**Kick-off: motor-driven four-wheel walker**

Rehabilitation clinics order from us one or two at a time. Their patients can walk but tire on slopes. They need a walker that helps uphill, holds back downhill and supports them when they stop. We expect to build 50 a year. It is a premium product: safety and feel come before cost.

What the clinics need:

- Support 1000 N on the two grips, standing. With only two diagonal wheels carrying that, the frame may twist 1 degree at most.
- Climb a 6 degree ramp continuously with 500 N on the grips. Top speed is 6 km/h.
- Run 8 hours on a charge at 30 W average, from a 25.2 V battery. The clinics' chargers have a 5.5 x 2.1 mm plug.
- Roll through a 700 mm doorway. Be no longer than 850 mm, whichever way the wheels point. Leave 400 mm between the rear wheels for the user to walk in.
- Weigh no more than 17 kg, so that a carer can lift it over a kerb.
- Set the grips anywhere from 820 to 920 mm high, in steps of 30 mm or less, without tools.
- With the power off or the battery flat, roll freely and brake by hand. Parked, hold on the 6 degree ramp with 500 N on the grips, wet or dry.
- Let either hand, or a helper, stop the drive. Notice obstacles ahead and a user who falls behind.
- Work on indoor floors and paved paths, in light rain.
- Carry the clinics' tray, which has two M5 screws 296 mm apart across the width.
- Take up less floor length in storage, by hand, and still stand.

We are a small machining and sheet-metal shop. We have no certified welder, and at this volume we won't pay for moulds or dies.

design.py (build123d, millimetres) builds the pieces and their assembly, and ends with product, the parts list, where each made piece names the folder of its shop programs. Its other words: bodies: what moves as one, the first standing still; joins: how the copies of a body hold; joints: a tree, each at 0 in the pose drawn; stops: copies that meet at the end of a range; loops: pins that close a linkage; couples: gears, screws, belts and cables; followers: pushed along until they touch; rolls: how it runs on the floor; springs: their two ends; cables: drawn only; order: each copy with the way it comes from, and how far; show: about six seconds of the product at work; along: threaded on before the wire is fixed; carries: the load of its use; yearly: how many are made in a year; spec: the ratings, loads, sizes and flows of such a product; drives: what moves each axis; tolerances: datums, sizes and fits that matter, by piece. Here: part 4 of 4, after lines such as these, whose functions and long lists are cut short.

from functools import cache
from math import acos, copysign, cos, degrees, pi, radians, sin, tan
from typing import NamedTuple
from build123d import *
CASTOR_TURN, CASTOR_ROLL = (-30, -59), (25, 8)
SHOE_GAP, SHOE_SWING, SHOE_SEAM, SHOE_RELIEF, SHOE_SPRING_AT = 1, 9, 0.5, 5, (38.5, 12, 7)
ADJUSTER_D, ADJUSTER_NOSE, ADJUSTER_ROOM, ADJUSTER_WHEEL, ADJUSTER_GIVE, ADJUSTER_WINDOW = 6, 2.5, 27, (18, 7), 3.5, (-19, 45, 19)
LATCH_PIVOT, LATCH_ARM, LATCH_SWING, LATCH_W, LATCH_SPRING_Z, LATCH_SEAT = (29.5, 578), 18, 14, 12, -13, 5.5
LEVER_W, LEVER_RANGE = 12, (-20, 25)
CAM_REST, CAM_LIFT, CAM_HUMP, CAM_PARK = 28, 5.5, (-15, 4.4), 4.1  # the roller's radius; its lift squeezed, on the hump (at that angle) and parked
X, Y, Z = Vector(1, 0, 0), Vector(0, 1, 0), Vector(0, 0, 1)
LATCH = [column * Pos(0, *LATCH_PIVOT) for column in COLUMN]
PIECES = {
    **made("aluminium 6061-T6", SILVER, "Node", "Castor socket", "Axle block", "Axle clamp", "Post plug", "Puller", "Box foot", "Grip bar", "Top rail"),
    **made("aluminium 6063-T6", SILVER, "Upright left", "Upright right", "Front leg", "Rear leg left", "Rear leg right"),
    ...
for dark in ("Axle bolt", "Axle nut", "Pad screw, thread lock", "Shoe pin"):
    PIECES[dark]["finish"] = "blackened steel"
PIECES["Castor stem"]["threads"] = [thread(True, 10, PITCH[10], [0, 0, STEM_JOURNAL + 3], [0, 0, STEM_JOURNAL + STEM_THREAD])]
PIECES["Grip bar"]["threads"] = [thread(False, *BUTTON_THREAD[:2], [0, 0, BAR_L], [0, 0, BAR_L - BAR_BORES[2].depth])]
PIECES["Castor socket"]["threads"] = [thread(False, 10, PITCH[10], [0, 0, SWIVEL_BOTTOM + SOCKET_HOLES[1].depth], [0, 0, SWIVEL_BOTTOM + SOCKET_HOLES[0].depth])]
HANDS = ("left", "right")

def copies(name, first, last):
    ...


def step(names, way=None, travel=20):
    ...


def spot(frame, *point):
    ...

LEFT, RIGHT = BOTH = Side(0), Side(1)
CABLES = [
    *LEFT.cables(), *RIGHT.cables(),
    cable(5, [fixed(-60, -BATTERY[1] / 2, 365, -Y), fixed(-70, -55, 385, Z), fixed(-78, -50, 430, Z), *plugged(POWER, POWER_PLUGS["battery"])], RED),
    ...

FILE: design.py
BOX_ORDER = [  # the boards are lacquered before they go in
    step("Box base-1"), step(copies("Clinch nut", 1, 3), -X, 5), step(copies("Clinch nut", 4, 6), X, 5), step(copies("Clinch nut", 19, 20), Y, 5), step(copies("Standoff", 1, 8), -Z, 10),
    step("End plate-1", X, 10), step(copies("Box screw", 1, 3), X), step("End plate-2", -X, 10),
    step(copies("Box screw", 4, 6), -X), step(copies("Box foot", 1, 2), -Z, 10), step(copies("Foot screw", 1, 4), Z, 175),
    step(copies("Driver board", 1, 2), Z, 160), step(copies("Board screw", 1, 8), Z, 10),
    step("Brake resistor-1", -Y), step(copies("Resistor screw", 1, 2), -Y), step("Battery-1", Z, 165),
    {"group": "bridge", "steps": [step("Battery bridge-1"), step(copies("Clinch nut", 15, 18), Z, 5), step(copies("Standoff", 9, 16), -Z, 10), step("Battery pad-1", -Z, 65),
                                  step(["Power board-1", "Control board-1"], Z, 10), step(copies("Board screw", 9, 16), Z, 10)]},
    step("@bridge", Z, 165), step(copies("Box screw", 7, 10), -Z), step("Top rail-1", Z, 20), step("Rail screw-1", X), step("Rail screw-2", -X),
    step(copies("Cable clip", 1, 2), Z, 5), step("End gasket-1", -X, 10), step("End gasket-2", X, 10), step("Rear gasket-1", Z, 25), *LEFT.order(), *RIGHT.order(),
    step("Range sensor-4", Y, 30), step("Sensor nut-4", -Y, 25), step("Stop button-1", Y, 35), step("Button nut-1", -Y, 30), step("Main switch-1", Y),
    step("Charge socket-1", Y), step("Status lamp-1", Y), step(copies("Socket nut", 1, 2), -Y, 15),
    {"group": "hood", "steps": [step("Box hood-1"), step(copies("Clinch nut", 7, 10), -X, 5), step(copies("Clinch nut", 11, 14), X, 5), step(copies("Seam nut", 1, 5), Z, 5),
                                step(copies("Seam nut", 6, 10), -Y, 5), step(copies("Range sensor", 1, 3), -Y, 30), step(copies("Sensor nut", 1, 3), Y, 25)]},
    step("@hood", Z, 165), step(copies("Seam screw", 1, 5), -Z), step(copies("Seam screw", 6, 10), Y),  # all are tightened with the four wheels on a flat table
    step(copies("Hood screw", 1, 4), X), step(copies("Hood screw", 5, 8), -X), step(copies("Hood screw", 9, 11), Z)]


def both(**moves):
    return {side.named(joint.replace("_", " ")): value for side in BOTH for joint, value in moves.items()}


product = {
    "name": "Robotic walker with two hub drives",
    "yearly": 50,
    "pieces": PIECES,
    "bodies": {"frame": [], **LEFT.bodies(), **RIGHT.bodies()},
    "joins": [*LEFT.joins(), *RIGHT.joins(), ["Battery pad-1", "Battery bridge-1", "glue"], ["Rear gasket-1", "Box base-1", "glue"], ["Main switch-1", "Box base-1", "snap"],
              *[[c, sheet, "press"] for name, first, last, sheet in (("Clinch nut", 1, 6, "Box base-1"), ("Clinch nut", 7, 14, "Box hood-1"), ("Clinch nut", 15, 18, "Battery bridge-1"),
                                                                     ("Clinch nut", 19, 20, "Box base-1"), ("Standoff", 1, 8, "Box base-1"), ("Standoff", 9, 16, "Battery bridge-1"),
                                                                     ("Seam nut", 1, 10, "Box hood-1"))
                for c in copies(name, first, last)]],
    "joints": LEFT.joints() + RIGHT.joints(),
    "stops": LEFT.stops() + RIGHT.stops(),
    "springs": LEFT.springs() + RIGHT.springs(),
    "loops": [{"between": [side.named("latch pin"), side.named("latch")], "type": "slot", "at": spot(LATCH[side.k], 0, 0, LATCH_ARM), "axis": [1, 0, 0], "along": [0, 0, 1]} for side in BOTH],
    "followers": [{"joint": side.named("brake pull"), "between": [side.one("Cam roller"), side.one("Brake lever")], "toward": -1} for side in BOTH],
    "couples": [{"follows": side.named(joint), "drive": side.named("brake pull"), "ratio": travel / CAM_LIFT, "cable": True}
                for side in BOTH for joint, travel in (("brake", SHOE_SWING), ("brake spring", ADJUSTER_GIVE))],
    "drives": [{"joint": side.named("drive"), "by": [side.one("Stator core"), side.one("Magnet ring")], "rated": 4, "peak": 8, "speed": 1060} for side in BOTH],
    "rolls": {"along": [0, -1, 0], "wheels": [[side.named(joint), side.one(tyre)] for side in BOTH for joint, tyre in (("drive", "Drive tyre"), ("castor axle", "Castor tyre"))]},
    "carries": [{"on": ["Grip-1", "Grip-2"], "newtons": 1000}],
    "tolerances": {"together": [[piece, f"Upright {hand}"] for hand in HANDS for piece in ("Node", "Stop strip")]},
    "cables": CABLES,
    "order": BOX_ORDER,
    "show": [{"move": both(height_latch=LATCH_SWING), "seconds": 0.3}, {"move": both(height=-100), "seconds": 1}, {"move": both(height_latch=0), "seconds": 0.3},
             {"move": {"left swivel": -CASTOR_TURN[0], "right swivel": -CASTOR_TURN[1]}, "seconds": 0.8}, {"move": {"roll": 600}, "seconds": 2.2},
             {"move": both(brake_lever=LEVER_RANGE[1]), "seconds": 0.6}, {"move": both(brake_lever=LEVER_RANGE[0]), "seconds": 0.9}],
    "spec": {"size": [633, 650, 944], "grams": 15100, "volts": 25.2, "watts": 30, "run_hours": 8},
}
